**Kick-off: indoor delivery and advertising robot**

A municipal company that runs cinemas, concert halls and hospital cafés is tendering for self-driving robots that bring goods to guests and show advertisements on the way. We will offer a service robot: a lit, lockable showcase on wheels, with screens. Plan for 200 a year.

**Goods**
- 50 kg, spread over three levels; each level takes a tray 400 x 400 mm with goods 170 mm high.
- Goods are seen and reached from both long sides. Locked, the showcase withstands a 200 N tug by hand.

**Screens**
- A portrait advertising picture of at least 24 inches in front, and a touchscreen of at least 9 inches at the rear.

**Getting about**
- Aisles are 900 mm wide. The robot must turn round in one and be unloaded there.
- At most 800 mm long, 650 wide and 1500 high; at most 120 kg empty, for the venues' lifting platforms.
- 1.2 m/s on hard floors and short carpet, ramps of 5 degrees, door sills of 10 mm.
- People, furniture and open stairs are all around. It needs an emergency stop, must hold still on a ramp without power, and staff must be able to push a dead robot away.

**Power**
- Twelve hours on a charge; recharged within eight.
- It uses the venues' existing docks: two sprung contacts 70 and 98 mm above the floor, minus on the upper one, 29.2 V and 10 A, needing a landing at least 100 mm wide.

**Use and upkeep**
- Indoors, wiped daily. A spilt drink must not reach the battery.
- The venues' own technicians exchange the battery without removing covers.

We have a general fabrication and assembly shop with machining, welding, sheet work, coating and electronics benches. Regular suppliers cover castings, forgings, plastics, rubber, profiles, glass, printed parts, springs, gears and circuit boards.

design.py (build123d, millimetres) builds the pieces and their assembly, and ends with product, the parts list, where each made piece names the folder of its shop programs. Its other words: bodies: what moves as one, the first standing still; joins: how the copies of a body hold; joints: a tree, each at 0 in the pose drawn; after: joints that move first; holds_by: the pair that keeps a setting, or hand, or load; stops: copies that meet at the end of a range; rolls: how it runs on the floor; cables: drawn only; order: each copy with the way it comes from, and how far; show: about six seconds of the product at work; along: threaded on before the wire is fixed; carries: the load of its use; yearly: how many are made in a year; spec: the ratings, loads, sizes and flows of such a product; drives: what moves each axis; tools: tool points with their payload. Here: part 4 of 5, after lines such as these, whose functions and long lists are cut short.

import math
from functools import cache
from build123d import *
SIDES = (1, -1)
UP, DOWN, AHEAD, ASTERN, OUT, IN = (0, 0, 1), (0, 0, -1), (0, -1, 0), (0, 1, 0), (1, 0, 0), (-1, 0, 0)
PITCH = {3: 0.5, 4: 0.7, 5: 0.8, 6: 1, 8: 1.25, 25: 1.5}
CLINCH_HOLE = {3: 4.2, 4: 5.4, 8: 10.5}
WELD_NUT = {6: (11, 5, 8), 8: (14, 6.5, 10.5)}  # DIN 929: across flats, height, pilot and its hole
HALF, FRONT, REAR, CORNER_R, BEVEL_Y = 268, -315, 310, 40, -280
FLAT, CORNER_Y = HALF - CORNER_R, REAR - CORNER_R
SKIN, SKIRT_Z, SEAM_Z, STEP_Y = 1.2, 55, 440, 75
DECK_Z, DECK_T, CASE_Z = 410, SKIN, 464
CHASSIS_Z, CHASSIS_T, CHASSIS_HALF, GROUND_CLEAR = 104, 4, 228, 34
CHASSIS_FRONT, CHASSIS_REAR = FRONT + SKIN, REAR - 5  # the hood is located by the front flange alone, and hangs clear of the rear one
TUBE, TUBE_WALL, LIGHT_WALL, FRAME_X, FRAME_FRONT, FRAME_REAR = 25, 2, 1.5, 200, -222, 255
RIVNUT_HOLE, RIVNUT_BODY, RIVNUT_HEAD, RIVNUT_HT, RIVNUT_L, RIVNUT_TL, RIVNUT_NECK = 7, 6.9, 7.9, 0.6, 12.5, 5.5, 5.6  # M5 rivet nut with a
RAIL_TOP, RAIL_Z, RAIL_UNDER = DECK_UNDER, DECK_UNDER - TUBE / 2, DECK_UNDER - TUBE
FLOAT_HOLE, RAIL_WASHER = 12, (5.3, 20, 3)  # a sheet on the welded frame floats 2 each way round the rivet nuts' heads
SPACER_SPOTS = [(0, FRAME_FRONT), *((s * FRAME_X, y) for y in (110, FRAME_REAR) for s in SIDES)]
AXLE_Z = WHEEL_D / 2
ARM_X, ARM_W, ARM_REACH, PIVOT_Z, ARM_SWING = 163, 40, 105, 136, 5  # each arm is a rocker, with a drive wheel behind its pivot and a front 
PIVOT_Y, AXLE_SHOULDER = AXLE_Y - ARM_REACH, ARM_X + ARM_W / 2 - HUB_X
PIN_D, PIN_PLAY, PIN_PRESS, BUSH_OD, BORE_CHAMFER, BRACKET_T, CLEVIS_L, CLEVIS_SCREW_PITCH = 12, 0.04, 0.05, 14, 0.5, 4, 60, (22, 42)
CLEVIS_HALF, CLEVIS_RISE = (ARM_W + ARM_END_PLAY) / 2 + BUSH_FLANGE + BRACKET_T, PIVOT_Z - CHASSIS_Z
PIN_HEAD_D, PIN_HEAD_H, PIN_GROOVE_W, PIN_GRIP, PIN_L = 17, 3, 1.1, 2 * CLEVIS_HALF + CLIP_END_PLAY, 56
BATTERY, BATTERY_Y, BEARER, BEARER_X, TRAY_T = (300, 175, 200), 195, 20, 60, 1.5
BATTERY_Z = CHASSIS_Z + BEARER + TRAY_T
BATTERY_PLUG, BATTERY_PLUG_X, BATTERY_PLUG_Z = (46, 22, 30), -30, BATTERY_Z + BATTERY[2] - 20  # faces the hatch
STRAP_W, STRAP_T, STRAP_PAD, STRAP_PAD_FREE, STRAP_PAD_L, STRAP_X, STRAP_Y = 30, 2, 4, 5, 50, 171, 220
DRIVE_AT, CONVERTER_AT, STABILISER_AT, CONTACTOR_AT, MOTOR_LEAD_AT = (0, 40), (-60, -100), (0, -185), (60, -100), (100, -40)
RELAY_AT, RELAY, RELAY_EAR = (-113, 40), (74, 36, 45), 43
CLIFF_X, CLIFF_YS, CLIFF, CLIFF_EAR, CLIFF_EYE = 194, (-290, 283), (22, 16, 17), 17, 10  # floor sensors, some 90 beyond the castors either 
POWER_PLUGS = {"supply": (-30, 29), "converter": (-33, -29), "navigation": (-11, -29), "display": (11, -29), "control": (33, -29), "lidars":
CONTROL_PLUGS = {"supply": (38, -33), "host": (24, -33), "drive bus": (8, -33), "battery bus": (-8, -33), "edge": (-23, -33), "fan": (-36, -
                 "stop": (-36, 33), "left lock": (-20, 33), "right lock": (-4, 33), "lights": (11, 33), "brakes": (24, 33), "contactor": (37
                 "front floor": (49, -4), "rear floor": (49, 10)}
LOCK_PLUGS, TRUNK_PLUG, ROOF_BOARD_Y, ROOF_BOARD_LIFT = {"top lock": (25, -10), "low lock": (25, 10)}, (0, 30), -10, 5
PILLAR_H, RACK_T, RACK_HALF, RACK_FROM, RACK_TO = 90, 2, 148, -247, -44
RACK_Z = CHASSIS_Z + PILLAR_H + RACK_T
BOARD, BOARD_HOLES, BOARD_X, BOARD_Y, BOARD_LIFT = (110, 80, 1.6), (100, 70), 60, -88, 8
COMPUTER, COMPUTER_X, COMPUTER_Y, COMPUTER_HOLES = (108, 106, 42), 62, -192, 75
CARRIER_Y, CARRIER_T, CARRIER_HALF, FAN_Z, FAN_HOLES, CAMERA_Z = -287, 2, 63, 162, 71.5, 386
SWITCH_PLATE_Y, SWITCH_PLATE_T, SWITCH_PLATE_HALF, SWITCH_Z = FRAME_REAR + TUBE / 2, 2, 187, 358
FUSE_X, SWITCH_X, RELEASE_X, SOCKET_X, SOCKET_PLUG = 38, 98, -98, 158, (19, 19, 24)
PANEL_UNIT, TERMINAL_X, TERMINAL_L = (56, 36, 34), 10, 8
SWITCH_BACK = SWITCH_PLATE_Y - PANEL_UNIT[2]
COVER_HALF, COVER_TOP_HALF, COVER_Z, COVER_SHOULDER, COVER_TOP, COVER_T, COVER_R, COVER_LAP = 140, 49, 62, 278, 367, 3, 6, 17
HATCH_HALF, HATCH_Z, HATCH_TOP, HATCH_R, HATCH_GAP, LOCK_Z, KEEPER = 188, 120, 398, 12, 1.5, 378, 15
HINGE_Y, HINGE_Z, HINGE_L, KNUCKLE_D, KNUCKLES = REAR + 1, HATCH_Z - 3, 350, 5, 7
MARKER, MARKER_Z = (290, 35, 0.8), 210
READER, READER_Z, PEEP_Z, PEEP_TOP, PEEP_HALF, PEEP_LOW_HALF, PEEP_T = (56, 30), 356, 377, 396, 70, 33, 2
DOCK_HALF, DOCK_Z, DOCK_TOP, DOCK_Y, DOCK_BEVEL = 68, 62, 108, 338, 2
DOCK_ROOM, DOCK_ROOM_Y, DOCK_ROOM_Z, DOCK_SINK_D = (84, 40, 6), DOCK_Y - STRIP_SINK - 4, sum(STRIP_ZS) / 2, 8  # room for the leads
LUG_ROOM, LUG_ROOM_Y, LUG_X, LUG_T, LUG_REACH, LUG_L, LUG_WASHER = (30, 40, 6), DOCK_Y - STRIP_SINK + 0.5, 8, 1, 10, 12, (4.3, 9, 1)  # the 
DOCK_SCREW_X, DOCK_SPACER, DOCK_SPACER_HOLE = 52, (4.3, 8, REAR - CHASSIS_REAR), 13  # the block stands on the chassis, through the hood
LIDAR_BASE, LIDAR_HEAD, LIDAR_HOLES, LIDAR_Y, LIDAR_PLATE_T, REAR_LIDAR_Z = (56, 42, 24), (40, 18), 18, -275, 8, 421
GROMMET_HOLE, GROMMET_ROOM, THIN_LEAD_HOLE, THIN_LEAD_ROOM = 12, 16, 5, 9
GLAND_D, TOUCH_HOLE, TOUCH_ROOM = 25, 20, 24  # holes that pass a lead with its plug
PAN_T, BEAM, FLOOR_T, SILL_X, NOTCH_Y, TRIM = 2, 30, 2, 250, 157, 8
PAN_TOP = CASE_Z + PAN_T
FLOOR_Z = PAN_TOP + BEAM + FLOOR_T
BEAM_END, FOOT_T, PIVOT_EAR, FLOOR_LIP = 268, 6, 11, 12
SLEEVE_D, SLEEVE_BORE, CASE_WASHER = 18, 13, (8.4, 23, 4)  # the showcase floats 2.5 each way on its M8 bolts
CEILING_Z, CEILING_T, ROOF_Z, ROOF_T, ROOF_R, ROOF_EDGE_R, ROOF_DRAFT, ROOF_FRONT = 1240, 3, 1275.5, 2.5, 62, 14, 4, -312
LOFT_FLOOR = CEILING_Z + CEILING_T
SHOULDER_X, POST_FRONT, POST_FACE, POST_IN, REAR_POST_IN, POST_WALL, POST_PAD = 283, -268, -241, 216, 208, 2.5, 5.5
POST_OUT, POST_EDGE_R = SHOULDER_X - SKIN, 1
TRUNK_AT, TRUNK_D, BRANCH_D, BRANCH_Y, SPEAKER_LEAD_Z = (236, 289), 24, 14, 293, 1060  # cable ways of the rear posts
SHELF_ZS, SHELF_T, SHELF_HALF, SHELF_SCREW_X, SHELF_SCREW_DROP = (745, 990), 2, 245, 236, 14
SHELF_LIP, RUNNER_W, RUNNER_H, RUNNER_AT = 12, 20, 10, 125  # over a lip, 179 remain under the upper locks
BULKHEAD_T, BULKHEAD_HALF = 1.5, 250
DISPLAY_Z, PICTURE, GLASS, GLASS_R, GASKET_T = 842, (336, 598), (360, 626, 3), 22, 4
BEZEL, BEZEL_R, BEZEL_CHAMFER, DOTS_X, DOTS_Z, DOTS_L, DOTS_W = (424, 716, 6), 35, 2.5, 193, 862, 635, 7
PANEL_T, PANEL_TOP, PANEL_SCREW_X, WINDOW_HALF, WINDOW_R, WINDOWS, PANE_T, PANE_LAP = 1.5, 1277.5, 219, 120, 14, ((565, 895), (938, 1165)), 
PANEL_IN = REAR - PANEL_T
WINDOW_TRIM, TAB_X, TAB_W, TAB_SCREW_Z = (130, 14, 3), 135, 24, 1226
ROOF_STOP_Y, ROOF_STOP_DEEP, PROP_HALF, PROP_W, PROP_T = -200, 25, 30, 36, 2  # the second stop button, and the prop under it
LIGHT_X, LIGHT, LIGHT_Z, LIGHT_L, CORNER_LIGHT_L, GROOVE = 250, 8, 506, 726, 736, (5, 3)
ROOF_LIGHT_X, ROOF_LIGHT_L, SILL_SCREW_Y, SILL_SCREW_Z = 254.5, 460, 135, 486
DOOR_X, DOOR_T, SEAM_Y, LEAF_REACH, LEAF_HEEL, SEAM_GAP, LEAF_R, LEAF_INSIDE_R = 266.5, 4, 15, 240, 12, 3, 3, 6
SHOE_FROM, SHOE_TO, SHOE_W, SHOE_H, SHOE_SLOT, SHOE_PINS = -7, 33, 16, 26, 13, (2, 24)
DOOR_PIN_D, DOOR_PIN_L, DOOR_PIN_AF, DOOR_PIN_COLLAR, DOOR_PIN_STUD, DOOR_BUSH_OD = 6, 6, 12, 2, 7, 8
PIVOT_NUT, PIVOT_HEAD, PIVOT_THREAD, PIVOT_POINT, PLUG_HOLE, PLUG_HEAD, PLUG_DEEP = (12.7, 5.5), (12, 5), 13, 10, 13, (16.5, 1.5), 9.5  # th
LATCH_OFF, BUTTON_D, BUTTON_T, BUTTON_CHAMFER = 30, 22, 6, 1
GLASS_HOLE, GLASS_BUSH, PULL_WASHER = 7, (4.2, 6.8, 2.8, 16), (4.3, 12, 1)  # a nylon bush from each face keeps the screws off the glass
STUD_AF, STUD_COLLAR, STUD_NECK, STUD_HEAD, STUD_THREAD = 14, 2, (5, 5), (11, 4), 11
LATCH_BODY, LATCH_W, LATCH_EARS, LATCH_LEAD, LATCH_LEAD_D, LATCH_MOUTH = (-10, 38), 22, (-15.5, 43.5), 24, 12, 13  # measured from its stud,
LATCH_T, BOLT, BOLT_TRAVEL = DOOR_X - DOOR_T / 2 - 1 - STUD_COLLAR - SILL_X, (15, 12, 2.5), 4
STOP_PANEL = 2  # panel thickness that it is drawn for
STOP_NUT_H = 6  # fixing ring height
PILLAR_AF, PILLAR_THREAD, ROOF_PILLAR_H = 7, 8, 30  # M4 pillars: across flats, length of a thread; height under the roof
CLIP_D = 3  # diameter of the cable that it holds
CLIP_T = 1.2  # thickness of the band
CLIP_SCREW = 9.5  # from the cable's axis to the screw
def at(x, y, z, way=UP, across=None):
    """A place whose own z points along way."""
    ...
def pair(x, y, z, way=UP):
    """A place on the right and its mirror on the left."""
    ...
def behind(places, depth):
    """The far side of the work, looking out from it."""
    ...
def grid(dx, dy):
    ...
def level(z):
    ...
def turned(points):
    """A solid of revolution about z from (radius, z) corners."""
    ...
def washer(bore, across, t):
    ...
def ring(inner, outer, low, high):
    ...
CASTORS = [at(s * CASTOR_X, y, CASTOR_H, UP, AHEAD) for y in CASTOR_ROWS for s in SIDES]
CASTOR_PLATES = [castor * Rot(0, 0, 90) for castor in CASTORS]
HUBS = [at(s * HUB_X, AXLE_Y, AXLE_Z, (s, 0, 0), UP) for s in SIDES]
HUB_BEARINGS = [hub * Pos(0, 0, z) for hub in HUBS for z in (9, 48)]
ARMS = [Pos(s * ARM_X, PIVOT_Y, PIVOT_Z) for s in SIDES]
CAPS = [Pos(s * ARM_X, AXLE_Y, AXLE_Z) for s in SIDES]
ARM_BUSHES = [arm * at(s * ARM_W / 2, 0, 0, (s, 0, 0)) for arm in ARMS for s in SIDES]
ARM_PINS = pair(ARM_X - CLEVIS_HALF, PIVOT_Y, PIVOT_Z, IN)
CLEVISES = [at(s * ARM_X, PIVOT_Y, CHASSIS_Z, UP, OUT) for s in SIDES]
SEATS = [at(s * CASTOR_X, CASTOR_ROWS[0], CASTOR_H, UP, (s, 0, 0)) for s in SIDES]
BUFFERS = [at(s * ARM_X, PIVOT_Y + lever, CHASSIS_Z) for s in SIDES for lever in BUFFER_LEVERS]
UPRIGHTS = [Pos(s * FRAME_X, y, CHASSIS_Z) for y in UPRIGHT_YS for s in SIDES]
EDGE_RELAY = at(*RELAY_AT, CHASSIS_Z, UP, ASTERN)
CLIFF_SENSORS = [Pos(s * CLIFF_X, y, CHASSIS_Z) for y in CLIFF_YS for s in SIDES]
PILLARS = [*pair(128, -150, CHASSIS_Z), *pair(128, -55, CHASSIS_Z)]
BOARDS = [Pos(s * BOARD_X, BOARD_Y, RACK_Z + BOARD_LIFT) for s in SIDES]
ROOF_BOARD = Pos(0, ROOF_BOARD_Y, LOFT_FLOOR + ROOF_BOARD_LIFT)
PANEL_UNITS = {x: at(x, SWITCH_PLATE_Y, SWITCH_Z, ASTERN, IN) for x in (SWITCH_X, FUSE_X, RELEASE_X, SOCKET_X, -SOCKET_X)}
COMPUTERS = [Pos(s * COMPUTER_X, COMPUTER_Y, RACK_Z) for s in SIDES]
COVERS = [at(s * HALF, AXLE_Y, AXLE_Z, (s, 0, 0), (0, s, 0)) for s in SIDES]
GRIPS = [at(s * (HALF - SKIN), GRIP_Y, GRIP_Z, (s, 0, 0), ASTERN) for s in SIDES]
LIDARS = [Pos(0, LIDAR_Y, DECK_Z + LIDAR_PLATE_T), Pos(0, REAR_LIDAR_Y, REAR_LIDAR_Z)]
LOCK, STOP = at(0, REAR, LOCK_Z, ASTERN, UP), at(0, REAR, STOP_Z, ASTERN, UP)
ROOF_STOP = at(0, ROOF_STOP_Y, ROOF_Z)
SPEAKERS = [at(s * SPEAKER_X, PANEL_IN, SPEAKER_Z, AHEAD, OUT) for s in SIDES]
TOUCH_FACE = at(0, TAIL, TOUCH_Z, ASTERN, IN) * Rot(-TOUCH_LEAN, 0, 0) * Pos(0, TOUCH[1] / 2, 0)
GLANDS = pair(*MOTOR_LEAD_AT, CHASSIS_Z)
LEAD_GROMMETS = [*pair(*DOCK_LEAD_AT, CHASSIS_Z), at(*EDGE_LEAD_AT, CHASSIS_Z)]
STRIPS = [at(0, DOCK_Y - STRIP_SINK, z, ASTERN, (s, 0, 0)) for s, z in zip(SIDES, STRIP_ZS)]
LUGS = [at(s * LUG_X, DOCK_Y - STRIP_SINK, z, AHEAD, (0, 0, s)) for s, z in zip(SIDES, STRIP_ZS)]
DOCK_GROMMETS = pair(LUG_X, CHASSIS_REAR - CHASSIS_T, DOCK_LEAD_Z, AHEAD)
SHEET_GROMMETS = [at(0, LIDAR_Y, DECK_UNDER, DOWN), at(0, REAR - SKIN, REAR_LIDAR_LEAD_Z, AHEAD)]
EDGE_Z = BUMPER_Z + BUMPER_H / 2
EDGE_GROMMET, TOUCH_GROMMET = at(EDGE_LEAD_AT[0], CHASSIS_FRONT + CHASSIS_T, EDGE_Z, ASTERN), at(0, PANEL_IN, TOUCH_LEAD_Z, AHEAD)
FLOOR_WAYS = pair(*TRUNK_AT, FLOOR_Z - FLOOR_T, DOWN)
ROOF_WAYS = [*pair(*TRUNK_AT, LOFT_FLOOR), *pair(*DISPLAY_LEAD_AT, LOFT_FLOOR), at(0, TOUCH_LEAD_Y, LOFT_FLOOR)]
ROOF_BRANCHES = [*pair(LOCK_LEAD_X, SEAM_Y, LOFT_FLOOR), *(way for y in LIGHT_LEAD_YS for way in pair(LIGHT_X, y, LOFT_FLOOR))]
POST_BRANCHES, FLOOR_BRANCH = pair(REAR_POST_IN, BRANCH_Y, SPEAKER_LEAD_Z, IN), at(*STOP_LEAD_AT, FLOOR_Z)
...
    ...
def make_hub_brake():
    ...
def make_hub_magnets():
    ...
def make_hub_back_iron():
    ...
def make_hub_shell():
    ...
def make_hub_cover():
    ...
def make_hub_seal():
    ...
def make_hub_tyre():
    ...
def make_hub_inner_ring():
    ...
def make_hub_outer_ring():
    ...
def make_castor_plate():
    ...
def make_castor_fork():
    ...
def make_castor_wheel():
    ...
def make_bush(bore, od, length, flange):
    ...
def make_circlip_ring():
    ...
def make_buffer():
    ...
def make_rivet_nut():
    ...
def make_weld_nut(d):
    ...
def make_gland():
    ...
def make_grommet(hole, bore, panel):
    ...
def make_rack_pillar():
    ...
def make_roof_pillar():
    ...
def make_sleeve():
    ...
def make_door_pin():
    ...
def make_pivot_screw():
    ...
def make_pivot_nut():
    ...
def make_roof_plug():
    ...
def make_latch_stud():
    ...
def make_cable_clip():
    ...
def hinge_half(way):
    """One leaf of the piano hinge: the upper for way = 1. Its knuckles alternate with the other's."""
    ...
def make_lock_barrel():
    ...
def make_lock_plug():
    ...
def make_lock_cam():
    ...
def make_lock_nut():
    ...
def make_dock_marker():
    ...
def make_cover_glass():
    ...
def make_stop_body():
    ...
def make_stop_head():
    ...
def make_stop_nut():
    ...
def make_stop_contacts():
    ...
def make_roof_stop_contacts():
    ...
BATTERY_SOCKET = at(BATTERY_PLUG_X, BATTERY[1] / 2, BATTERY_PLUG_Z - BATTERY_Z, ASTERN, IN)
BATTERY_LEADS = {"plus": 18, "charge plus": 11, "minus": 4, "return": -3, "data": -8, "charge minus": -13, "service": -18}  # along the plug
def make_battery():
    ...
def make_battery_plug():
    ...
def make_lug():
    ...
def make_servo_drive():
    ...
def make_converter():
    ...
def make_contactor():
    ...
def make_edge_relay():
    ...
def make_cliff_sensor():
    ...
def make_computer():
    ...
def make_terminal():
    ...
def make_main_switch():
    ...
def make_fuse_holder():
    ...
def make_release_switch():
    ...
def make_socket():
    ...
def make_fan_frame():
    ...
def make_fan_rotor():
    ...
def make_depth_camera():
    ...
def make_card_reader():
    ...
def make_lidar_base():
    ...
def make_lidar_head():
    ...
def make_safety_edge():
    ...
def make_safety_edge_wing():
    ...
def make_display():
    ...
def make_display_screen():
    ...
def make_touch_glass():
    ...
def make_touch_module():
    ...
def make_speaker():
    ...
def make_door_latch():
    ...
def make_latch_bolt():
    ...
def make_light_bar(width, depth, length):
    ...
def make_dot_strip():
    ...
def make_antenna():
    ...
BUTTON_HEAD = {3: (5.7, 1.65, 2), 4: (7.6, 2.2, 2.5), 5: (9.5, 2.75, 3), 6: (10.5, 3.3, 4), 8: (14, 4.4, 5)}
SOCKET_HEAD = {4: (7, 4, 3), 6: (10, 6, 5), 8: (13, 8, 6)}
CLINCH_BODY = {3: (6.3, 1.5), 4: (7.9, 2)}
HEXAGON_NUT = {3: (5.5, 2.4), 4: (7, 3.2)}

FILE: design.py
@cache
def make_fastener(name):
    standard, size = name.split(" M")
    d, length = (*map(int, size.split("x")), 0)[:2]
    r, lead = d / 2, 0.12 * min(d, 5)
    shank = [(0, -length), (r - lead, -length), (r, lead - length), (r, 0)]
    with BuildPart() as part:
        if standard in ("ISO7380", "ISO4762"):
            across, high, key = (BUTTON_HEAD if standard == "ISO7380" else SOCKET_HEAD)[d]
            crown = [(across / 2, 0.15 * high), (0.45 * across, 0.4 * high), (0.65 * key, high)] if standard == "ISO7380" else [(across / 2, 0.9 * high), (0.45 * across, high)]
            add(turned([*shank, (across / 2, 0), *crown, (0, high)]))
            with BuildSketch(level(high)):
                RegularPolygon(key / 2, 6, major_radius=False)
            extrude(amount=-0.55 * high, mode=Mode.SUBTRACT)
        elif standard == "ISO4026":
            add(turned([*shank, (0, 0)]))
            with BuildSketch():
                RegularPolygon(r / 2, 6, major_radius=False)
            extrude(amount=-0.4 * length, mode=Mode.SUBTRACT)
        elif standard == "ISO4032":
            with BuildSketch():
                RegularPolygon(HEXAGON_NUT[d][0] / 2, 6, major_radius=False)
                Circle(r, mode=Mode.SUBTRACT)
            extrude(amount=HEXAGON_NUT[d][1])
        elif standard == "INSERT":
            add(ring(r, r + 0.5, -length, 0))
        elif standard == "CLINCH":
            add(ring(r, CLINCH_BODY[d][0] / 2, 0, CLINCH_BODY[d][1]))
            add(ring(r, CLINCH_HOLE[d] / 2, -0.9, 0))
        elif standard == "STANDOFF":
            add(ring(r, CLINCH_HOLE[d] / 2, 0, length))
        else:
            add(turned([(0, 0), (r, 0), (r, length - lead), (r - lead, length), (0, length)]))
    return part.part


def fastened(name):
    standard, places = FASTENERS[name]
    return copies(make_fastener(standard), places)


def copies(piece, places):
    return [place * piece for place in places]


if __name__ == "__main__":
    assembly = Compound(children=[
        make_chassis(),  # Chassis-1
        *copies(make_upright(), UPRIGHTS),  # Upright
        *copies(make_side_rail(), [Pos(s * FRAME_X, 0, 0) for s in SIDES]),  # Side rail
        make_front_rail(),  # Front rail-1
        make_rear_rail(),  # Rear rail-1
        *copies(make_spacer(), [Pos(x, y, RAIL_TOP) for x, y in SPACER_SPOTS]),  # Spacer
        *copies(make_weld_nut(8), CASTOR_NUTS),  # Castor nut
        *copies(make_weld_nut(6), SUSPENSION_NUTS),  # Suspension nut
        *copies(make_rivet_nut(), DECK_NUTS + REAR_RAIL_NUTS + STAY_NUTS),  # Rail nut
        *copies(washer(*RAIL_WASHER), DECK_WASHERS + SWITCH_PLATE_WASHERS + STAY_WASHERS),  # Rail washer
        *copies(make_bearer(), BEARERS),  # Bearer
        Pos(0, PIVOT_Y, UNDER_Z) * make_cross_bearer(),  # Cross bearer-1
        Pos(0, BATTERY_Y, CHASSIS_Z + BEARER) * make_battery_tray(),  # Battery tray-1
        Pos(0, BATTERY_Y, BATTERY_Z) * make_battery(),  # Battery-1
        Pos(0, BATTERY_Y, BATTERY_Z) * BATTERY_SOCKET * make_battery_plug(),  # Battery plug-1
        make_battery_strap(),  # Battery strap-1
        *copies(make_strap_pad(), pair((BATTERY[0] - STRAP_PAD_L) / 2 - 2, STRAP_Y, BATTERY_Z + BATTERY[2] + STRAP_PAD)),  # Strap pad
        make_battery_chock(),  # Battery chock-1
        *copies(make_castor_plate(), CASTOR_PLATES),  # Castor plate
        *copies(make_castor_fork(), CASTORS),  # Castor fork
        *copies(make_castor_wheel(), CASTORS),  # Castor wheel
        *copies(make_swing_arm(), ARMS),  # Swing arm
        *copies(make_axle_cap(), CAPS),  # Axle cap
        *copies(make_bush(PIN_D, BUSH_OD, 12, 20), ARM_BUSHES),  # Arm bush
        *copies(make_castor_seat(), SEATS),  # Castor seat
        *copies(make_clevis(), CLEVISES),  # Clevis
        *copies(make_arm_pin(), ARM_PINS),  # Arm pin
        *copies(make_circlip_ring(), [at(s * (ARM_X - CLEVIS_HALF + PIN_GRIP + 0.05), PIVOT_Y, PIVOT_Z, (s, 0, 0), DOWN) for s in SIDES]),  # Pin clip
        *copies(make_buffer(), BUFFERS),  # Buffer
        *copies(make_hub_axle(), HUBS),  # Hub axle
        *copies(make_hub_stator(), HUBS),  # Hub stator
        *copies(make_hub_winding(), HUBS),  # Hub winding
        *copies(make_hub_encoder(), HUBS),  # Hub encoder
        *copies(make_hub_brake(), HUBS),  # Hub brake
        *copies(make_hub_inner_ring(), HUB_BEARINGS),  # Hub bearing inner ring
        *copies(make_hub_outer_ring(), HUB_BEARINGS),  # Hub bearing outer ring
        *copies(make_hub_magnets(), HUBS),  # Hub magnets
        *copies(make_hub_back_iron(), HUBS),  # Hub back iron
        *copies(make_hub_shell(), HUBS),  # Hub rotor
        *copies(make_hub_cover(), HUBS),  # Hub cover
        *copies(make_hub_seal(), HUBS),  # Hub seal
        *copies(make_hub_tyre(), HUBS),  # Tyre
        *copies(make_gland(), GLANDS),  # Motor gland
        EDGE_GROMMET * make_grommet(THIN_LEAD_HOLE, 2.5, CHASSIS_T),  # Edge grommet-1
        *copies(make_grommet(8, 5, CHASSIS_T), LEAD_GROMMETS + DOCK_GROMMETS),  # Lead grommet
        *copies(make_grommet(GROMMET_HOLE, 9, PANEL_T), SHEET_GROMMETS),  # Sheet grommet
        TOUCH_GROMMET * make_grommet(TOUCH_HOLE, 15, PANEL_T),  # Touchscreen grommet-1
        *copies(make_grommet(TRUNK_D, 19, CEILING_T), FLOOR_WAYS + ROOF_WAYS),  # Trunk grommet
        *copies(make_grommet(BRANCH_D, 8, CEILING_T), ROOF_BRANCHES + POST_BRANCHES),  # Branch grommet
        FLOOR_BRANCH * make_grommet(BRANCH_D, 8, FLOOR_T),  # Floor grommet-1
        Pos(*DRIVE_AT, CHASSIS_Z) * make_servo_drive(),  # Servo drive-1
        Pos(*CONVERTER_AT, CHASSIS_Z) * make_converter(),  # Converter-1
        Pos(*STABILISER_AT, CHASSIS_Z) * make_converter(),  # Stabiliser-1
        Pos(*CONTACTOR_AT, CHASSIS_Z) * make_contactor(),  # Contactor-1
        EDGE_RELAY * make_edge_relay(),  # Edge relay-1
        *copies(make_cliff_sensor(), CLIFF_SENSORS),  # Floor sensor
        *copies(make_rack_pillar(), PILLARS),  # Rack pillar
        make_rack(),  # Rack-1
        BOARDS[0] * make_power_board(),  # Power board-1
        BOARDS[1] * make_control_board(),  # Control board-1
        COMPUTERS[0] * make_computer(),  # Screen computer-1
        COMPUTERS[1] * make_computer(),  # Navigation computer-1
        make_fan_carrier(),  # Fan carrier-1
        at(0, CARRIER_Y + CARRIER_T + 25, FAN_Z, AHEAD, OUT) * make_fan_frame(),  # Fan frame-1
        at(0, CARRIER_Y + CARRIER_T + 25, FAN_Z, AHEAD, OUT) * make_fan_rotor(),  # Fan rotor-1
        at(0, CARRIER_Y, CAMERA_Z, AHEAD, OUT) * make_depth_camera(),  # Depth camera-1
        make_switch_plate(),  # Switch plate-1
        PANEL_UNITS[SWITCH_X] * make_main_switch(),  # Main switch-1
        PANEL_UNITS[FUSE_X] * make_fuse_holder(),  # Main fuse-1
        PANEL_UNITS[RELEASE_X] * make_release_switch(),  # Brake release switch-1
        PANEL_UNITS[SOCKET_X] * make_socket(),  # Signal socket-1
        PANEL_UNITS[-SOCKET_X] * make_socket(),  # Trunk socket-1
        *copies(make_terminal(), [at(SWITCH_X + s * TERMINAL_X, SWITCH_BACK, SWITCH_Z, AHEAD, OUT) for s in SIDES]),  # Main switch terminal
        *copies(make_terminal(), [at(FUSE_X + s * TERMINAL_X, SWITCH_BACK, SWITCH_Z, AHEAD, OUT) for s in SIDES]),  # Main fuse terminal
        make_front_shell(),  # Front shell-1
        make_rear_shell(),  # Rear shell-1
        make_deck(),  # Deck-1
        Pos(0, REAR - SKIN - KEEPER / 2, KEEPER_Z) * make_keeper(),  # Keeper-1
        make_hatch(),  # Hatch-1
        Pos(0, HINGE_Y, HINGE_Z) * hinge_half(-1),  # Hinge fixed leaf-1
        Pos(0, HINGE_Y, HINGE_Z) * hinge_half(1),  # Hinge moving leaf-1
        LOCK * make_lock_barrel(),  # Lock barrel-1
        LOCK * make_lock_plug(),  # Lock plug-1
        LOCK * make_lock_cam(),  # Lock cam-1
        LOCK * make_lock_nut(),  # Lock nut-1
        at(0, REAR, MARKER_Z, ASTERN, IN) * make_dock_marker(),  # Dock marker-1
        *copies(make_grip_pocket(), GRIPS),  # Grip pocket
        make_vent_panel(),  # Vent panel-1
        make_camera_window(),  # Camera window-1
        at(0, FRONT - SKIN, READER_Z, AHEAD, OUT) * make_card_reader(),  # Card reader-1
        *copies(make_wheel_cover(), COVERS),  # Wheel cover
        *copies(make_cover_hook(), [cover * Pos(0, COVER_TOP - COVER_LAP - AXLE_Z, 0) for cover in COVERS]),  # Cover hook
        make_bumper(),  # Bumper-1
        Pos(0, 0, EDGE_Z) * make_safety_edge(),  # Safety edge-1
        *copies(make_safety_edge_wing(), [at(0, 0, EDGE_Z, (0, 0, s), (s, 0, 0)) for s in SIDES]),  # Safety edge wing
        make_dock_block(),  # Charging block-1
        *copies(make_charging_strip(), STRIPS),  # Charging strip
        *copies(make_lug(), LUGS),  # Charging lug
        *copies(washer(*LUG_WASHER), [lug * Pos(0, 0, LUG_T) for lug in LUGS]),  # Lug washer
        *copies(washer(*DOCK_SPACER), pair(DOCK_SCREW_X, CHASSIS_REAR, DOCK_ROOM_Z, ASTERN)),  # Dock spacer
        Pos(0, LIDAR_Y, DECK_Z) * make_lidar_plate(),  # Lidar plate-1
        make_lidar_mount(),  # Lidar mount-1

        *copies(make_lidar_base(), LIDARS),  # Lidar
        *copies(make_lidar_head(), LIDARS),  # Lidar head
        make_pan(),  # Pan-1
        make_collar(),  # Collar-1
        *copies(make_beam(), [Pos(s * FRAME_X, 0, 0) for s in SIDES]),  # Beam
        make_cross_beam(),  # Cross beam-1
        *copies(make_sleeve(), [Pos(x, y, PAN_TOP) for x, y in SPACER_SPOTS]),  # Beam sleeve
        *copies(washer(*CASE_WASHER), CASE_SEATS),  # Case washer
        *copies(make_front_foot(), [at(0, 0, PAN_TOP + FOOT_T / 2, (0, 0, s), (s, 0, 0)) for s in SIDES]),  # Front post foot
        *copies(make_rear_foot(), [at(0, 0, PAN_TOP + BEAM - FOOT_T / 2, (0, 0, s), (s, 0, 0)) for s in SIDES]),  # Rear post foot
        *copies(make_grommet(TRUNK_D, 19, PAN_T), PAN_LEADS),  # Pan grommet
        make_floor(),  # Showcase floor-1
        *copies(make_tray_runner(), [Pos(0, SEAM_Y + end * RUNNER_AT, FLOOR_Z) for end in SIDES]),  # Tray runner
        make_right_front_post(),  # Right front post-1
        make_left_front_post(),  # Left front post-1
        make_right_rear_post(),  # Right rear post-1
        make_left_rear_post(),  # Left rear post-1
        *copies(make_shelf(), [Pos(0, 0, z) for z in SHELF_ZS]),  # Shelf
        *copies(make_light_bar(LIGHT, LIGHT, LIGHT_L), [at(s * LIGHT_X, y, LIGHT_Z, UP, way) for y, way in ((POST_FACE, ASTERN), (CORNER_Y, AHEAD)) for s in SIDES]),  # Post light
        *copies(make_light_bar(GROOVE[0] - 0.4, GROOVE[1], CORNER_LIGHT_L), CORNER_LIGHTS),  # Corner light
        *copies(make_light_bar(LIGHT, 6, ROOF_LIGHT_L), [at(s * ROOF_LIGHT_X, SEAM_Y - ROOF_LIGHT_L / 2, CEILING_Z, ASTERN, DOWN) for s in SIDES]),  # Roof light
        make_bulkhead(),  # Bulkhead-1
        at(0, POST_FRONT - BULKHEAD_T, DISPLAY_Z, AHEAD, OUT) * make_display(),  # Display-1
        at(0, POST_FRONT - BULKHEAD_T, DISPLAY_Z, AHEAD, OUT) * make_display_screen(),  # Display screen-1
        make_fascia(),  # Fascia-1
        at(0, FRONT + SKIN, DISPLAY_Z, ASTERN, IN) * make_gasket(),  # Display gasket-1
        at(0, FRONT, DISPLAY_Z, AHEAD, OUT) * make_bezel(),  # Bezel-1
        at(0, FRONT, DISPLAY_Z, AHEAD, OUT) * make_cover_glass(),  # Cover glass-1
        *copies(make_dot_strip(), [at(s * DOTS_X, FRONT, DOTS_Z, AHEAD, OUT) for s in SIDES]),  # Front light
        make_roof_plate(),  # Roof plate-1
        *copies(make_roof_pillar(), ROOF_PILLARS),  # Roof pillar
        *copies(make_antenna(), [Pos(s * 90, 120, LOFT_FLOOR) for s in SIDES]),  # Antenna
        ROOF_BOARD * make_roof_board(),  # Roof board-1
        ROOF_PLACE * make_roof(),  # Roof-1
        *copies(make_roof_plug(), ROOF_PLUGS),  # Roof plug
        make_brow(),  # Brow-1
        make_rear_panel(),  # Rear panel-1
        make_lower_window(),  # Lower window-1
        make_upper_window(),  # Upper window-1
        make_window_bar(),  # Window bar-1
        at(0, PANEL_IN, WINDOWS[1][1] - 0.5 - WINDOW_TRIM[1] / 2, ASTERN, IN) * make_window_trim(),  # Window trim-1
        *copies(make_speaker(), SPEAKERS),  # Speaker
        STOP * make_stop_body(),  # Stop button body-1
        STOP * make_stop_head(),  # Stop button head-1
        STOP * Pos(0, 0, STOP_PANEL - PANEL_T) * make_stop_nut(),  # Stop button nut-1
        STOP * make_stop_contacts(),  # Stop button contacts-1
        make_stop_cover(),  # Stop cover-1
        make_stop_prop(),  # Stop prop-1
        ROOF_STOP * make_stop_body(),  # Roof stop body-1
        ROOF_STOP * make_stop_head(),  # Roof stop head-1
        ROOF_STOP * Pos(0, 0, STOP_PANEL - ROOF_T - PROP_T) * make_stop_nut(),  # Roof stop nut-1
        ROOF_STOP * make_roof_stop_contacts(),  # Roof stop contacts-1
        TOUCH_FACE * make_touch_housing(),  # Touchscreen housing-1
        make_touch_plate(),  # Touchscreen nut plate-1
        TOUCH_FACE * make_touch_bezel(),  # Touchscreen bezel-1
        TOUCH_FACE * make_touch_glass(),  # Touchscreen-1
        TOUCH_FACE * make_touch_module(),  # Touchscreen module-1
        *copies(make_front_leaf(), LEAVES[:2]),  # Front leaf
        *copies(make_rear_leaf(), LEAVES[2:]),  # Rear leaf
        *copies(make_door_shoe(), SHOES),  # Door shoe
        *copies(make_shoe_liner(), SHOES),  # Shoe liner
        *copies(make_bush(DOOR_PIN_D, DOOR_BUSH_OD, 8, 12), behind(SHOES, 0)),  # Door bush
        *copies(make_door_pull(), PULLS),  # Door pull
        *copies(make_bush(*GLASS_BUSH), INNER_BUSHES + OUTER_BUSHES),  # Glass bush
        *copies(washer(*PULL_WASHER), PULL_WASHERS),  # Pull washer
        *copies(make_door_button(), BUTTONS),  # Door button
        *copies(make_latch_stud(), LATCH_STUDS),  # Latch stud
        *copies(make_lock_bracket(), LOCK_BRACKETS),  # Lock bracket
        *copies(make_door_latch(), LATCHES),  # Door latch
        *copies(make_latch_bolt(), LATCHES),  # Latch bolt
        *copies(make_door_pin(), LOW_PINS),  # Door pin
        *copies(make_pivot_nut(), PIVOT_NUTS),  # Pivot nut
        *copies(make_pivot_screw(), PIVOT_SCREWS),  # Pivot screw
        *copies(make_cable_clip(), CLIPS),  # Cable clip
        *fastened("Castor bolt"),  # Castor bolt
        *fastened("Cap screw"),  # Cap screw
        *fastened("Seat bolt"),  # Seat bolt
        *fastened("Clevis screw"),  # Clevis screw
        *fastened("Seat screw"),  # Seat screw
        *fastened("Strap screw"),  # Strap screw
        *fastened("Chock screw"),  # Chock screw
        *fastened("Unit screw"),  # Unit screw
        *fastened("Sensor screw"),  # Sensor screw
        *fastened("Rack screw"),  # Rack screw
        *fastened("Board screw"),  # Board screw
        *fastened("Board standoff"),  # Board standoff
        *fastened("Roof board screw"),  # Roof board screw
        *fastened("Roof board standoff"),  # Roof board standoff
        *fastened("Computer screw"),  # Computer screw
        *fastened("Carrier screw"),  # Carrier screw
        *fastened("Stay screw"),  # Stay screw
        *fastened("Fan screw"),  # Fan screw
        *fastened("Fan nut"),  # Fan nut
        *fastened("Camera screw"),  # Camera screw
        *fastened("Switch plate screw"),  # Switch plate screw
        *fastened("Switch screw"),  # Switch screw
        *fastened("Deck screw"),  # Deck screw
        *fastened("Front lidar screw"),  # Front lidar screw
        *fastened("Rear lidar screw"),  # Rear lidar screw
        *fastened("Mount screw"),  # Mount screw
        *fastened("Mount nut"),  # Mount nut
        *fastened("Cover screw"),  # Cover screw
        *fastened("Cover nut"),  # Cover nut
        *fastened("Vent screw"),  # Vent screw
        *fastened("Vent nut"),  # Vent nut
        *fastened("Bumper screw"),  # Bumper screw
        *fastened("Bumper insert"),  # Bumper insert
        *fastened("Dock screw"),  # Dock screw
        *fastened("Strip screw"),  # Strip screw
        *fastened("Lug screw"),  # Lug screw
        *fastened("Grip stud"),  # Grip stud
        *fastened("Grip nut"),  # Grip nut
        *fastened("Case bolt"),  # Case bolt
        *fastened("Front foot screw"),  # Front foot screw
        *fastened("Rear foot screw"),  # Rear foot screw
        *fastened("Head screw"),  # Head screw
        *fastened("Latch screw"),  # Latch screw
        *fastened("Latch nut"),  # Latch nut
        *fastened("Bracket screw"),  # Bracket screw
        *fastened("Bracket nut"),  # Bracket nut
        *fastened("Sill screw"),  # Sill screw
        *fastened("Sill nut"),  # Sill nut
        *fastened("Shelf screw"),  # Shelf screw
        *fastened("Bulkhead screw"),  # Bulkhead screw
        *fastened("Display screw"),  # Display screw
        *fastened("Fascia screw"),  # Fascia screw
        *fastened("Chin screw"),  # Chin screw
        *fastened("Chin nut"),  # Chin nut
        *fastened("Panel screw"),  # Panel screw
        *fastened("Tab screw"),  # Tab screw
        *fastened("Tab nut"),  # Tab nut
        *fastened("Brow screw"),  # Brow screw
        *fastened("Brow nut"),  # Brow nut
        *fastened("Ceiling screw"),  # Ceiling screw
        *fastened("Roof screw"),  # Roof screw
        *fastened("Window screw"),  # Window screw
        *fastened("Window nut"),  # Window nut
        *fastened("Bar stud"),  # Bar stud
        *fastened("Bar nut"),  # Bar nut
        *fastened("Speaker stud"),  # Speaker stud
        *fastened("Speaker nut"),  # Speaker nut
        *fastened("Stop cover screw"),  # Stop cover screw
        *fastened("Stop cover nut"),  # Stop cover nut
        *fastened("Touch screw"),  # Touch screw
        *fastened("Shoe screw"),  # Shoe screw
        *fastened("Pull screw"),  # Pull screw
    ])


# ---------------------------------------------------------------- the product
def named(name, *numbers):
    return [f"{name}-{n}" for n in numbers]


def every(name, count=None):
    return named(name, *range(1, (count or len(FASTENERS[name][1])) + 1))


def share(name, k, each):
    """The k-th set of so many copies."""
    return named(name, *range(k * each + 1, (k + 1) * each + 1))


def put(names, way=None, travel=40):
    names = [names] if isinstance(names, str) else names
    return {"put": names, "from": list(way), "travel": travel} if way else {"put": names}


def driven(name, only=None, sign=1):
    """Steps that bring the fasteners of one name in along their axes."""
    standard, places = FASTENERS[name]
    ways = {}
    for copy, place in zip(every(name), places):
        if only is None or copy in only:
            ways.setdefault(tuple(round(sign * v, 3) + 0 for v in place.z_axis.direction), []).append(copy)
    return [put(names, way, 6 + (int(standard.split("x")[1]) if "x" in standard else 4)) for way, names in ways.items()]


def aside(name, steps, way, travel):
    return [{"group": name, "steps": steps}, put("@" + name, way, travel)]


def made(folder, material, finish, **more):
    return {"folder": folder, "material": material, "finish": finish, **more}


def bought(name, material, finish, grams, **more):
    return {"bought": name, "material": material, "finish": finish, "grams": grams, **more}


def tapped(d, depth, spots, z=0, way=1):
    return [{"male": False, "d": d, "pitch": PITCH[d], "from": [x, y, z], "to": [x, y, z + way * depth]} for x, y in spots]


def stud(d, length):
    return [{"male": True, "d": d, "pitch": PITCH[d], "from": [0, 0, 0], "to": [0, 0, -length]}]


def cable(d, finish, *points, last="frame"):
    """A cable through these corners, each rounded to a little over three diameters."""
    corners = [Vector(p) for p in points]
    ways = [(b - a).normalized() for a, b in zip(corners, corners[1:])]
    through = [(corners[0], ways[0])]
    for corner, before, after in zip(corners[1:], ways, ways[1:]):
        reach = 3.3 * d * math.tan(math.radians(before.get_angle(after)) / 2)
        through += [(corner - before * reach, before), (corner + after * reach, after)]
    through.append((corners[-1], ways[-1]))
    through = [b for a, b in zip([None] + through, through) if a is None or (b[0] - a[0]).length > 0.5]
    return {"d": d, "finish": finish, "through": [[last if k == len(through) - 1 else "frame", [round(v, 1) for v in p], [round(v, 3) for v in w]] for k, (p, w) in enumerate(through)]}


def rise(x, y, z, to):
    """A plug that points up, and the corner above it."""
    return [(x, y, z), (x, y, to)]


def power(plug, to):
    return rise(BOARD_X + POWER_PLUGS[plug][0], BOARD_Y + POWER_PLUGS[plug][1], RACK_Z + BOARD_LIFT + BOARD[2], to)


def control(plug, to):
    return rise(-BOARD_X + CONTROL_PLUGS[plug][0], BOARD_Y + CONTROL_PLUGS[plug][1], RACK_Z + BOARD_LIFT + BOARD[2], to)


def computer(side, x, row, to):
    return rise(side * COMPUTER_X + x, COMPUTER_Y + 41 * row, RACK_Z + COMPUTER[2] + 5, to)


def servo(x, row, to):
    return rise(DRIVE_AT[0] + x, DRIVE_AT[1] + 38 * row, CHASSIS_Z + 41, to)


def relay(x, to):
    return rise(RELAY_AT[0], RELAY_AT[1] + x, CHASSIS_Z + RELAY[2], to)


def battery(lead, z, y=190):
    """Out of the battery's plug, and forward through the switch plate's notch."""
    x = BATTERY_PLUG_X + BATTERY_LEADS[lead]
    return [*rise(x, BATTERY_Y + (BATTERY[1] + BATTERY_PLUG[1]) / 2, BATTERY_PLUG_Z + BATTERY_PLUG[2] / 2, z), (x, y, z)]


def stabiliser(x, z, to):
    """Between converter and contactor, and up behind the rack."""
    return [(x, STABILISER_AT[1] + 37, z), *rise(x, RACK_TO + 12, z, to)]


def panel(x, z):
    """Over the battery, into the back of a unit on the switch plate."""
    return [(x, 90, z), (x, SWITCH_BACK, z)]


def riser(side, dx, dy, to):
    """From a plug on the switch plate up a rear post."""
    x, y = side * (TRUNK_AT[0] + dx), TRUNK_AT[1] + dy
    return [(side * (SOCKET_X + SOCKET_PLUG[0] / 2), y - 5, SWITCH_Z + dx), *rise(x, y, SWITCH_Z + dx, to)]


def dropper(side, dx, dy, z, to):
    """From under the roof down a rear post."""
    return rise(side * (TRUNK_AT[0] + dx), TRUNK_AT[1] + dy, z, to)


def roof(side, plug, to):
    return rise(side * plug[0], ROOF_BOARD_Y + plug[1], LOFT_FLOOR + ROOF_BOARD_LIFT + BOARD[2], to)


BLACK, GLOSS, ANODISED, FRAME_PAINT = "#1d1e21 paint", "#101114 paint", "#26272b anodised aluminium", "dark grey paint"
STEEL, SHEET, BENT_ALU, EXTRUDED = "mild steel S235", "steel DC01", "aluminium 5052-H32", "aluminium 6063-T6"
HUB = "hub servo motor 6.5 inch, 30 mm stack, 24 V, direct drive, 7.5 Nm rated, 18 Nm peak, with 4096 encoder and 10 Nm 12 W spring brake"
PACK = "LiFePO4 battery pack 25.6 V 60 Ah with protection board, thermistor and one keyed, finger-safe plug for power, data, a fused charging port that is dead off the dock and a fused 2 A service output"
CASTOR = "swivel castor, top plate 77 x 67, 75 x 25 polyurethane, 75 kg"
STOP_UNIT, LOCK_UNIT = "emergency stop button 22 mm, 30 mm head, twist release, 2 NC", "cam lock 19 x 16, raised black head, cam 26"
ROOF_STOP_UNIT = "flat emergency stop button 22 mm, 30 mm head, twist release, 2 NC, 25 mm deep behind the panel's front"
FUSE, MAIN_SWITCH = "panel fuse holder with 40 A 58 V fuse", "battery main switch 48 V 100 A, insulated housing"
HINGE, FAN, LIDAR = "steel piano hinge 350 x 30, weld-on", "axial fan 80 x 80 x 25, 24 V 2.4 W", "2D lidar 5 V 2 W, 25 m"
EDGE = "safety edge switch, hollow rubber profile 18 x 15, made up of three straight, mitred lengths in series, 8k2 end resistor, self-adhesive"
LATCH = "solenoid slam latch 24 V 3 W, locked without power, holds 1000 N, with door sensor"
DISPLAY, TOUCHSCREEN = "27 inch open-frame LCD monitor, 24 V 30 W, VESA 200 x 100", "10.1 inch capacitive touch monitor, 12 V 5 W, with a captive USB-C lead"
HUB_FIXED, HUB_TURNING = ("Hub axle", "Hub stator", "Hub winding", "Hub encoder", "Hub brake"), ("Hub magnets", "Hub back iron", "Hub rotor", "Hub cover", "Hub seal", "Tyre")
HANDS = list(enumerate(zip(SIDES, ("right", "left"))))
CASTOR_NAMES = [f"{row} {hand} castor" for row in ("front", "rear") for hand in ("right", "left")]
DOOR_NAMES = [f"{row} {hand} door" for row in ("front", "rear") for hand in ("right", "left")]
LEAF_NAMES = [*every("Front leaf", 2), *every("Rear leaf", 2)]
LATCH_NAMES = [f"{door} {height} latch" for height in ("lower", "upper") for door in DOOR_NAMES]
SCREEN, NAVIGATION = SIDES
ROOF_CLINCHES = ("Brow nut", "Tab nut", "Bracket nut", "Roof board standoff")
PANEL_TAPS = tapped(4, 8, [(22, 0), (-22, 0)], 0, -1)
TERMINAL_Y, LOFT_Z, VOID_Z, CLIP_X = SWITCH_BACK - TERMINAL_L, LOFT_FLOOR + 20, SILL_SCREW_Z - CLIP_SCREW, SILL_X - PAN_T - CLIP_T - CLIP_D / 2
LATCH_LEAD_YS, CLIFF_TOP = [SEAM_Y + end * (LATCH_OFF + LATCH_LEAD) for end in SIDES], CHASSIS_Z + CLIFF[2]
POST_NAMES = [f"{hand} {row} post-1" for row in ("front", "rear") for hand in ("Right", "Left")]
HATCH_REST = Vector(DOCK_Y - DOCK_BEVEL - HINGE_Y, HINGE_Z - DOCK_TOP)
HATCH_SWING = round(90 + math.degrees(math.atan2(HATCH_REST.Y, HATCH_REST.X) + math.asin((HINGE_Y - REAR) / HATCH_REST.length)), 1)


def door_swing(out, back, r):
    """The angle at which a leaf's shoes meet a post's corner of radius r, whose centre lies so far outside and behind the pivot."""
    return round(math.degrees(math.atan2(out, -back) - math.asin((SHOE_W / 2 + r) / math.hypot(out, back))), 1)


DOOR_SWINGS = [door_swing(x - POST_EDGE_R - DOOR_X, back + POST_EDGE_R, POST_EDGE_R) for x, back in ((POST_OUT, FRONT_PIVOT_Y - POST_FACE), (HALF, CORNER_Y - REAR_PIVOT_Y)) for _ in SIDES]


def hub_parts(k, names, bearing):
    return [f"{name}-{k + 1}" for name in names] + share(f"Hub bearing {bearing} ring", k, 2)


def glass_bushes(k):
    """A door's bushes on the inside, and on the outside."""
    return [named("Glass bush", *range(first + k + 1, first + 13, 4)) for first in (0, 12)]


def door_steps(k):
    """A door is hung wide open on its lower pin and swung shut; its pivot screw then goes in through the roof."""
    n, s, (low, top), liners, bushes, (inner, outer) = k + 1, DOORS[k][0], share("Door shoe", k, 2), share("Shoe liner", k, 2), share("Door bush", k, 2), glass_bushes(k)
    return [
        {"group": DOOR_NAMES[k], "steps": [
            put(LEAF_NAMES[k]), put(liners[0], DOWN, 20), put(liners[1], UP, 20), put(low, DOWN), put(top, UP), *driven("Shoe screw", share("Shoe screw", k, 4)), put(bushes[0], DOWN, 12), put(bushes[1], UP, 12),
            put(inner, (-s, 0, 0), 10), put(outer, (s, 0, 0), 10), put([f"Door pull-{n}", f"Door button-{n}"], (s, 0, 0)),
            put([*named("Latch stud", n, n + 4), f"Pull washer-{n}"], (-s, 0, 0), 20), *driven("Pull screw", [f"Pull screw-{n}"]),
        ]},
        {"put": ["@" + DOOR_NAMES[k]], "turn": {"at": LEAVES[k].position, "axis": [0, 0, OUTWARD[k]], "angle": 90}, "path": [[0, 0, DOOR_PIN_L + 0.5], [s * 100, 0, 0]],
         "aside": {bolt: LATCHES[k].x_axis.direction * BOLT_TRAVEL for bolt in named("Latch bolt", n, n + 4)}},
        put(f"Pivot screw-{n}", UP, 60),
    ]


def drive_steps(k, s, hand):
    n, bushes = k + 1, share("Arm bush", k, 2)
    return [
        {"group": f"{hand} rocker", "steps": [put(f"Swing arm-{n}"), put(bushes[0], OUT, 15), put(bushes[1], IN, 15), put(f"Castor seat-{n}", DOWN), *driven("Seat screw", share("Seat screw", k, 4))]},
        {"put": [f"@{hand} rocker"], "path": [[0, 0, 80], [0, 65, 0], [0, 0, 260]]}, put(f"Arm pin-{n}", (-s, 0, 0), 60), put(f"Pin clip-{n}", (s, 0, 0), 15),
        put(hub_parts(k, HUB_FIXED, "inner") + hub_parts(k, HUB_TURNING, "outer"), (s, 0, 0), 100), put(f"Axle cap-{n}", DOWN), *driven("Cap screw", share("Cap screw", k, 4)),
    ]


def latch_fixings(name, numbers):
    return [copy for n in numbers for copy in share(name, n - 1, 2)]


def latch_steps(s, *numbers):
    return [*(put([f"Door latch-{n}", f"Latch bolt-{n}"], (s, 0, 0)) for n in numbers), *driven("Latch screw", latch_fixings("Latch screw", numbers))]


def lock_steps(k, s, hand):
    numbers = (k + 5, k + 7)
    return aside(f"{hand} top lock", [put(f"Lock bracket-{k + 1}"), *driven("Latch nut", latch_fixings("Latch nut", numbers)), *latch_steps(s, *numbers)], DOWN, 40)


product = {
    "name": "Delivery and advertising robot",
    "yearly": 200,
    "pieces": {
        "Chassis": made("chassis", STEEL, FRAME_PAINT),
        "Upright": made("upright", STEEL, FRAME_PAINT),
        "Side rail": made("side_rail", STEEL, FRAME_PAINT),
        "Front rail": made("front_rail", STEEL, FRAME_PAINT),
        "Rear rail": made("rear_rail", STEEL, FRAME_PAINT),
        "Spacer": made("spacer", STEEL, FRAME_PAINT),
        "Bearer": made("bearer", STEEL, FRAME_PAINT),
        "Cross bearer": made("cross_bearer", STEEL, FRAME_PAINT),
        "Battery tray": made("battery_tray", SHEET, FRAME_PAINT),
        "Battery strap": made("battery_strap", SHEET, "zinc steel"),
        "Strap pad": made("strap_pad", "felt", "grey felt"),
        "Battery chock": made("battery_chock", SHEET, "zinc steel"),
        "Swing arm": made("swing_arm", "aluminium 6061-T6", "aluminium"),
        "Axle cap": made("axle_cap", "aluminium 6061-T6", "aluminium"),
        "Castor seat": made("castor_seat", STEEL, "zinc steel"),
        "Clevis": made("clevis", STEEL, "zinc steel"),
        "Arm pin": made("arm_pin", "stainless steel 303", "stainless steel"),
        "Rack": made("rack", BENT_ALU, "aluminium"),
        "Fan carrier": made("fan_carrier", SHEET, BLACK),
        "Switch plate": made("switch_plate", SHEET, "zinc steel"),
        "Power board": made("power_board", "FR4", "green plastic"),
        "Control board": made("control_board", "FR4", "green plastic"),
        "Roof board": made("roof_board", "FR4", "green plastic"),
        "Front shell": made("front_shell", SHEET, BLACK),
        "Rear shell": made("rear_shell", SHEET, BLACK),
        "Deck": made("deck", SHEET, BLACK),
        "Keeper": made("keeper", STEEL, BLACK),
        "Hatch": made("hatch", SHEET, BLACK),
        "Grip pocket": made("grip_pocket", "ABS", "#1d1e21 plastic"),
        "Vent panel": made("vent_panel", SHEET, BLACK),
        "Camera window": made("camera_window", "acrylic", "#050507 plastic"),
        "Wheel cover": made("wheel_cover", "ABS", BLACK),
        "Cover hook": made("cover_hook", "ABS", "black plastic"),
        "Bumper": made("bumper", "ABS", "#1d1e21 plastic"),
        "Charging block": made("dock_block", "acetal (POM)", "black plastic"),
        "Charging strip": made("charging_strip", "copper", "nickel"),
        "Lidar plate": made("lidar_plate", BENT_ALU, ANODISED),
        "Lidar mount": made("lidar_mount", "PA12", BLACK),
        "Pan": made("pan", SHEET, BLACK),
        "Collar": made("collar", SHEET, BLACK),
        "Beam": made("beam", STEEL, BLACK),
        "Cross beam": made("cross_beam", STEEL, BLACK),
        "Front post foot": made("front_foot", STEEL, BLACK),
        "Rear post foot": made("rear_foot", STEEL, BLACK),
        "Showcase floor": made("floor", BENT_ALU, "aluminium"),
        "Tray runner": made("tray_runner", "ABS", "black plastic"),
        "Right front post": made("right_front_post", EXTRUDED, ANODISED),
        "Left front post": made("left_front_post", EXTRUDED, ANODISED),
        "Right rear post": made("right_rear_post", EXTRUDED, ANODISED),
        "Left rear post": made("left_rear_post", EXTRUDED, ANODISED),
        "Shelf": made("shelf", BENT_ALU, "aluminium"),
        "Bulkhead": made("bulkhead", BENT_ALU, FRAME_PAINT),
        "Fascia": made("fascia", BENT_ALU, GLOSS),
        "Display gasket": made("gasket", "foam", "black foam"),
        "Bezel": made("bezel", "ABS", "#101114 plastic"),
        "Roof plate": made("roof_plate", BENT_ALU, BLACK),
        "Roof": made("roof", "ABS", BLACK),
        "Brow": made("brow", BENT_ALU, BLACK),
        "Rear panel": made("rear_panel", BENT_ALU, BLACK),
        "Lower window": made("lower_window", "acrylic", "clear"),
        "Upper window": made("upper_window", "acrylic", "clear"),
        "Window bar": made("window_bar", SHEET, "zinc steel"),
        "Window trim": made("window_trim", "acrylic", "#101114 plastic"),
        "Stop cover": made("stop_cover", "PA12", BLACK),
        "Stop prop": made("stop_prop", BENT_ALU, "aluminium"),
        "Touchscreen housing": made("touch_housing", "ABS", "#1d1e21 plastic"),
        "Touchscreen nut plate": made("touch_plate", BENT_ALU, "aluminium"),
        "Touchscreen bezel": made("touch_bezel", "acrylic", "#101114 plastic"),
        "Door shoe": made("door_shoe", EXTRUDED, ANODISED),
        "Door pull": made("door_pull", EXTRUDED, "aluminium"),
        "Door button": made("door_button", "aluminium 6061-T6", "aluminium"),
        "Lock bracket": made("lock_bracket", BENT_ALU, BLACK),
        "Hub axle": bought(HUB, "steel", "steel", 195),
        "Hub stator": bought(HUB, "electrical steel", "steel", 1190),
        "Hub winding": bought(HUB, "copper", "copper", 480),
        "Hub encoder": bought(HUB, "FR4", "green plastic", 10),
        "Hub brake": bought(HUB, "steel", "zinc steel", 850),
        "Hub bearing inner ring": bought(HUB, "steel", "steel", 18),
        "Hub bearing outer ring": bought(HUB, "steel", "steel", 21),
        "Hub magnets": bought(HUB, "neodymium magnet", "nickel", 240),
        "Hub back iron": bought(HUB, "mild steel", "steel", 595),
        "Hub rotor": bought(HUB, "aluminium", BLACK, 275),
        "Hub cover": bought(HUB, "aluminium", BLACK, 170),
        "Hub seal": bought(HUB, "rubber NBR", "black rubber", 3),
        "Tyre": bought(HUB, "polyurethane", "black rubber", 690),
        "Castor plate": bought(CASTOR, "zinc steel", "zinc steel", 153),
        "Castor fork": bought(CASTOR, "zinc steel", "zinc steel", 194),
        "Castor wheel": bought(CASTOR, "polyurethane", "dark grey plastic", 87),
        "Arm bush": bought("flanged plain bush 12 x 14 x 12, flange 20, plastic", "filled pa6 with solid lubricant", "dark grey plastic", 1),
        "Door bush": bought("flanged plain bush 6 x 8 x 8, flange 12, plastic", "filled pa6 with solid lubricant", "dark grey plastic", 0.4),
        "Pin clip": bought("shaft circlip DIN 471 12 x 1, groove 11.5 x 1.1", "spring steel", "blackened spring steel", 0.5),
        "Buffer": bought("rubber bump stop 20 x 10, stud M6 x 10", "rubber", "black rubber", 8, threads=stud(6, 10)),
        "Castor nut": bought("hexagon weld nut DIN 929 M8", "mild steel", FRAME_PAINT, 6, threads=tapped(8, WELD_NUT[8][1], [(0, 0)])),
        "Suspension nut": bought("hexagon weld nut DIN 929 M6", "mild steel", FRAME_PAINT, 3, threads=tapped(6, WELD_NUT[6][1], [(0, 0)])),
        "Beam sleeve": bought("spacer sleeve 18 x 13 x 30, plain steel", "mild steel", BLACK, 29),
        "Dock spacer": bought("spacer sleeve 8 x 4.3 x 5, steel", "zinc steel", "zinc steel", 1.4),
        "Case washer": bought("thick washer DIN 6340 M8, 23 x 4", "stainless steel", "stainless steel", 11.4),
        "Rail washer": bought("thick washer M5, 20 x 3", "steel", "blackened steel", 6.9),
        "Lug washer": bought("conical spring washer DIN 6796 M4, 9 x 1", "spring steel", "blackened steel", 0.4),  # drawn pressed flat
        "Charging lug": bought("crimp ring terminal M4, 90 degrees, 4-6 mm2", "copper, tinned", "tin", 2),
        "Cable clip": bought("nylon P-clip 3 mm, 10 wide, M4, black", "pa6", "black plastic", 0.5),
        "Motor gland": bought("split cable gland M25 x 1.5, cable 9 mm, nylon", "pa6", "black plastic", 18, threads=stud(GLAND_D, 8)),
        "Edge grommet": bought("rubber grommet for a 5 mm hole, 5 x 2.5, 4 mm panel", "rubber", "black rubber", 0.3),
        "Lead grommet": bought("rubber grommet for an 8 mm hole, 8 x 5, 4 mm panel", "rubber", "black rubber", 0.6),
        "Pan grommet": bought("split rubber grommet for a 24 mm hole, 24 x 19, 2 mm panel", "rubber", "black rubber", 2),
        "Trunk grommet": bought("split rubber grommet for a 24 mm hole, 24 x 19, panel to 3 mm", "rubber", "black rubber", 2),
        "Branch grommet": bought("split rubber grommet for a 14 mm hole, 14 x 8, panel to 3 mm", "rubber", "black rubber", 1),
        "Floor grommet": bought("split rubber grommet for a 14 mm hole, 14 x 8, 2 mm panel", "rubber", "black rubber", 1),
        "Touchscreen grommet": bought("split rubber grommet for a 20 mm hole, 20 x 15, 1.5 mm panel", "rubber", "black rubber", 1.4),
        "Sheet grommet": bought("rubber grommet for a 12 mm hole, 12 x 9, 1.5 mm panel", "rubber", "black rubber", 0.7),
        "Rail nut": bought("blind rivet nut M5, reduced head, sheet 0.5-3, steel", "zinc steel", "zinc steel", 1.64, threads=tapped(5, RIVNUT_TL, [(0, 0)], RIVNUT_HT - RIVNUT_L + RIVNUT_TL, -1)),
        "Rack pillar": bought("male-female hexagon standoff M4 x 90 + 8, steel", "zinc steel", "zinc steel", 29, threads=stud(4, PILLAR_THREAD) + tapped(4, PILLAR_THREAD, [(0, 0)], PILLAR_H, -1)),
        "Roof pillar": bought("brass hexagon pillar 30 long, tapped M4 x 8 at both ends", "brass", "brass", 9,
                              threads=tapped(4, PILLAR_THREAD, [(0, 0)]) + tapped(4, PILLAR_THREAD, [(0, 0)], ROOF_PILLAR_H, -1)),
        "Door pin": bought("locating pin 6 x 6 with hexagon collar 12 x 2, stud M6 x 7", "stainless steel", "stainless steel", 5, threads=stud(6, DOOR_PIN_STUD)),
        "Pivot nut": bought("self-clinching nut M8, for a 10.5 hole", "zinc steel", "zinc steel", 4, threads=tapped(8, PIVOT_NUT[1] + 1.4, [(0, 0)], -1.4)),
        "Pivot screw": bought("socket pivot screw M8 x 13, low head 12, plain point 6 x 10", "stainless steel", "stainless steel", 11, threads=stud(8, PIVOT_THREAD)),
        "Roof plug": bought("hole plug 13 mm, flat head 16.5, panel 0.8 to 3.2", "pa66", "black plastic", 0.6),
        "Front leaf": bought("toughened glass 250 x 770 x 4, cut to its outline, three holes, polished edges", "glass", "clear", 1905),
        "Rear leaf": bought("toughened glass 250 x 770 x 4, cut to its stepped outline, three holes, polished edges", "glass", "clear", 1870),
        "Shoe liner": bought("clip-on U liner for 4 mm glass, 6 x 13 x 40, nylon", "pa6", "black plastic", 1.4),
        "Glass bush": bought("flanged nylon bush for glass, 4.2 x 6.8, flange 16 x 1", "pa6", "white plastic", 0.3),
        "Pull washer": bought("large washer ISO 7093 M4, 12 x 1", "stainless steel", "stainless steel", 0.8),
        "Latch stud": bought("mushroom striker stud for a slam latch, head 11, M4 x 11", "stainless steel", "stainless steel", 6, threads=stud(4, STUD_THREAD)),
        "Hinge fixed leaf": bought(HINGE, "mild steel", BLACK, 70),
        "Hinge moving leaf": bought(HINGE, "mild steel", BLACK, 55),
        "Lock barrel": bought(LOCK_UNIT, "zinc die-cast", "black paint", 30, threads=[{"male": True, "d": 19, "pitch": 1, "from": [0, 0, 0], "to": [0, 0, -16]}]),
        "Lock plug": bought(LOCK_UNIT, "zinc die-cast", "black paint", 18),
        "Lock cam": bought(LOCK_UNIT, "zinc steel", "zinc steel", 9),
        "Lock nut": bought(LOCK_UNIT, "zinc steel", "zinc steel", 3, threads=[{"male": False, "d": 19, "pitch": 1, "from": [0, 0, -SKIN], "to": [0, 0, -SKIN - 3]}]),
        "Dock marker": bought("retro-reflective plate 290 x 35, self-adhesive", "PC", "#17181b plastic", 9),
        "Cover glass": bought("toughened glass 360 x 626 x 3", "glass", "clear", 1690),
        "Battery": bought(PACK, "ABS", "blue plastic", 12000),
        "Battery plug": bought(PACK, "pa6", "black plastic", 70),
        "Main fuse terminal": bought(FUSE, "brass", "brass", 5),
        "Main switch terminal": bought(MAIN_SWITCH, "brass", "brass", 5),
        "Main fuse": bought(FUSE, "pa6", "black plastic", 60, threads=PANEL_TAPS),
        "Main switch": bought(MAIN_SWITCH, "pa6", "red plastic", 100, threads=PANEL_TAPS),
        "Brake release switch": bought("rotary changeover switch, 3 poles, 24 V 10 A, insulated housing", "pa6", "yellow plastic", 80, threads=PANEL_TAPS),
        "Trunk socket": bought("keyed panel connector, 20 poles, 5 A, with its angled plug", "pa6", "black plastic", 70, threads=PANEL_TAPS),

        "Signal socket": bought("panel feed-through for HDMI, USB-C and two SMA, with its angled plugs", "pa6", "black plastic", 70, threads=PANEL_TAPS),
        "Contactor": bought("DC contactor 50 A with mirror contact, coil 24 V 3 W", "pa6", "black plastic", 150),
        "Edge relay": bought("two-channel safety relay for an 8k2 edge, 24 V 1.5 W, two force-guided 3 A contacts and a signal contact", "pa6", "yellow plastic", 130),
        "Floor sensor": bought("infrared time-of-flight cliff sensor 24 V 0.3 W, its contact closed while the floor is within 130", "ABS", "black plastic", 12),
        "Servo drive": bought("two-channel servo drive 24 V, 15 A rated and 30 A peak a channel, CAN", "aluminium", "blue paint", 430),
        "Converter": bought("DC-DC converter 24 V to 12 V 10 A", "aluminium", "aluminium", 280),
        "Stabiliser": bought("buck-boost DC-DC converter 18-36 V to 24 V 8 A, current-limited", "aluminium", "aluminium", 300),
        "Navigation computer": bought("fanless navigation computer with inertial unit, 24 V 18 W", "aluminium", "dark grey paint", 650, threads=tapped(4, 8, grid(COMPUTER_HOLES, COMPUTER_HOLES))),
        "Screen computer": bought("fanless Android computer with 4G, Wi-Fi and amplifier, 12 V 10 W", "aluminium", "aluminium", 520, threads=tapped(4, 8, grid(COMPUTER_HOLES, COMPUTER_HOLES))),
        "Fan frame": bought(FAN, "pbt, glass-filled", "black plastic", 50),
        "Fan rotor": bought(FAN, "pbt, glass-filled", "dark grey plastic", 30),
        "Depth camera": bought("depth camera 90 x 25 x 24, USB 5 V 3 W", "aluminium", "black paint", 72, threads=tapped(3, 6, [(22.5, 0), (-22.5, 0)])),
        "Card reader": bought("RFID card reader 56 x 30, USB 5 V 0.5 W", "ABS", "#2a2b2f plastic", 18),
        "Lidar": bought(LIDAR, "ABS", "#2a2b2f plastic", 90, threads=tapped(3, 6, [(LIDAR_HOLES, 0), (-LIDAR_HOLES, 0)])),
        "Lidar head": bought(LIDAR, "PC", "#050507 plastic", 30),
        "Safety edge": bought(EDGE, "rubber", "black rubber", 75),
        "Safety edge wing": bought(EDGE, "rubber", "black rubber", 8),
        "Display": bought(DISPLAY, "steel", "black paint", 3000, threads=tapped(4, 8, grid(100, 200))),
        "Display screen": bought(DISPLAY, "glass", "#7a1fc8 plastic", 900),
        "Touchscreen": bought(TOUCHSCREEN, "glass", "#3a55f0 plastic", 240),
        "Touchscreen module": bought(TOUCHSCREEN, "steel", "zinc steel", 210),
        "Speaker": bought("enclosed twin-driver loudspeaker 58 x 188, 4 ohm 10 W", "ABS", "black plastic", 210),
        "Stop button body": bought(STOP_UNIT, "pa6", "black plastic", 14, threads=[{"male": True, "d": 22, "pitch": 1.5, "from": [0, 0, -13], "to": [0, 0, -0.5]}]),
        "Stop button head": bought(STOP_UNIT, "pa6", "red plastic", 9),
        "Stop button nut": bought(STOP_UNIT, "pa6", "grey plastic", 4, threads=[{"male": False, "d": 22, "pitch": 1.5, "from": [0, 0, -STOP_PANEL - STOP_NUT_H], "to": [0, 0, -STOP_PANEL]}]),
        "Stop button contacts": bought(STOP_UNIT, "pa6", "grey plastic", 28),
        "Roof stop body": bought(ROOF_STOP_UNIT, "pa6", "black plastic", 14, threads=[{"male": True, "d": 22, "pitch": 1.5, "from": [0, 0, -13], "to": [0, 0, -0.5]}]),
        "Roof stop head": bought(ROOF_STOP_UNIT, "pa6", "red plastic", 9),
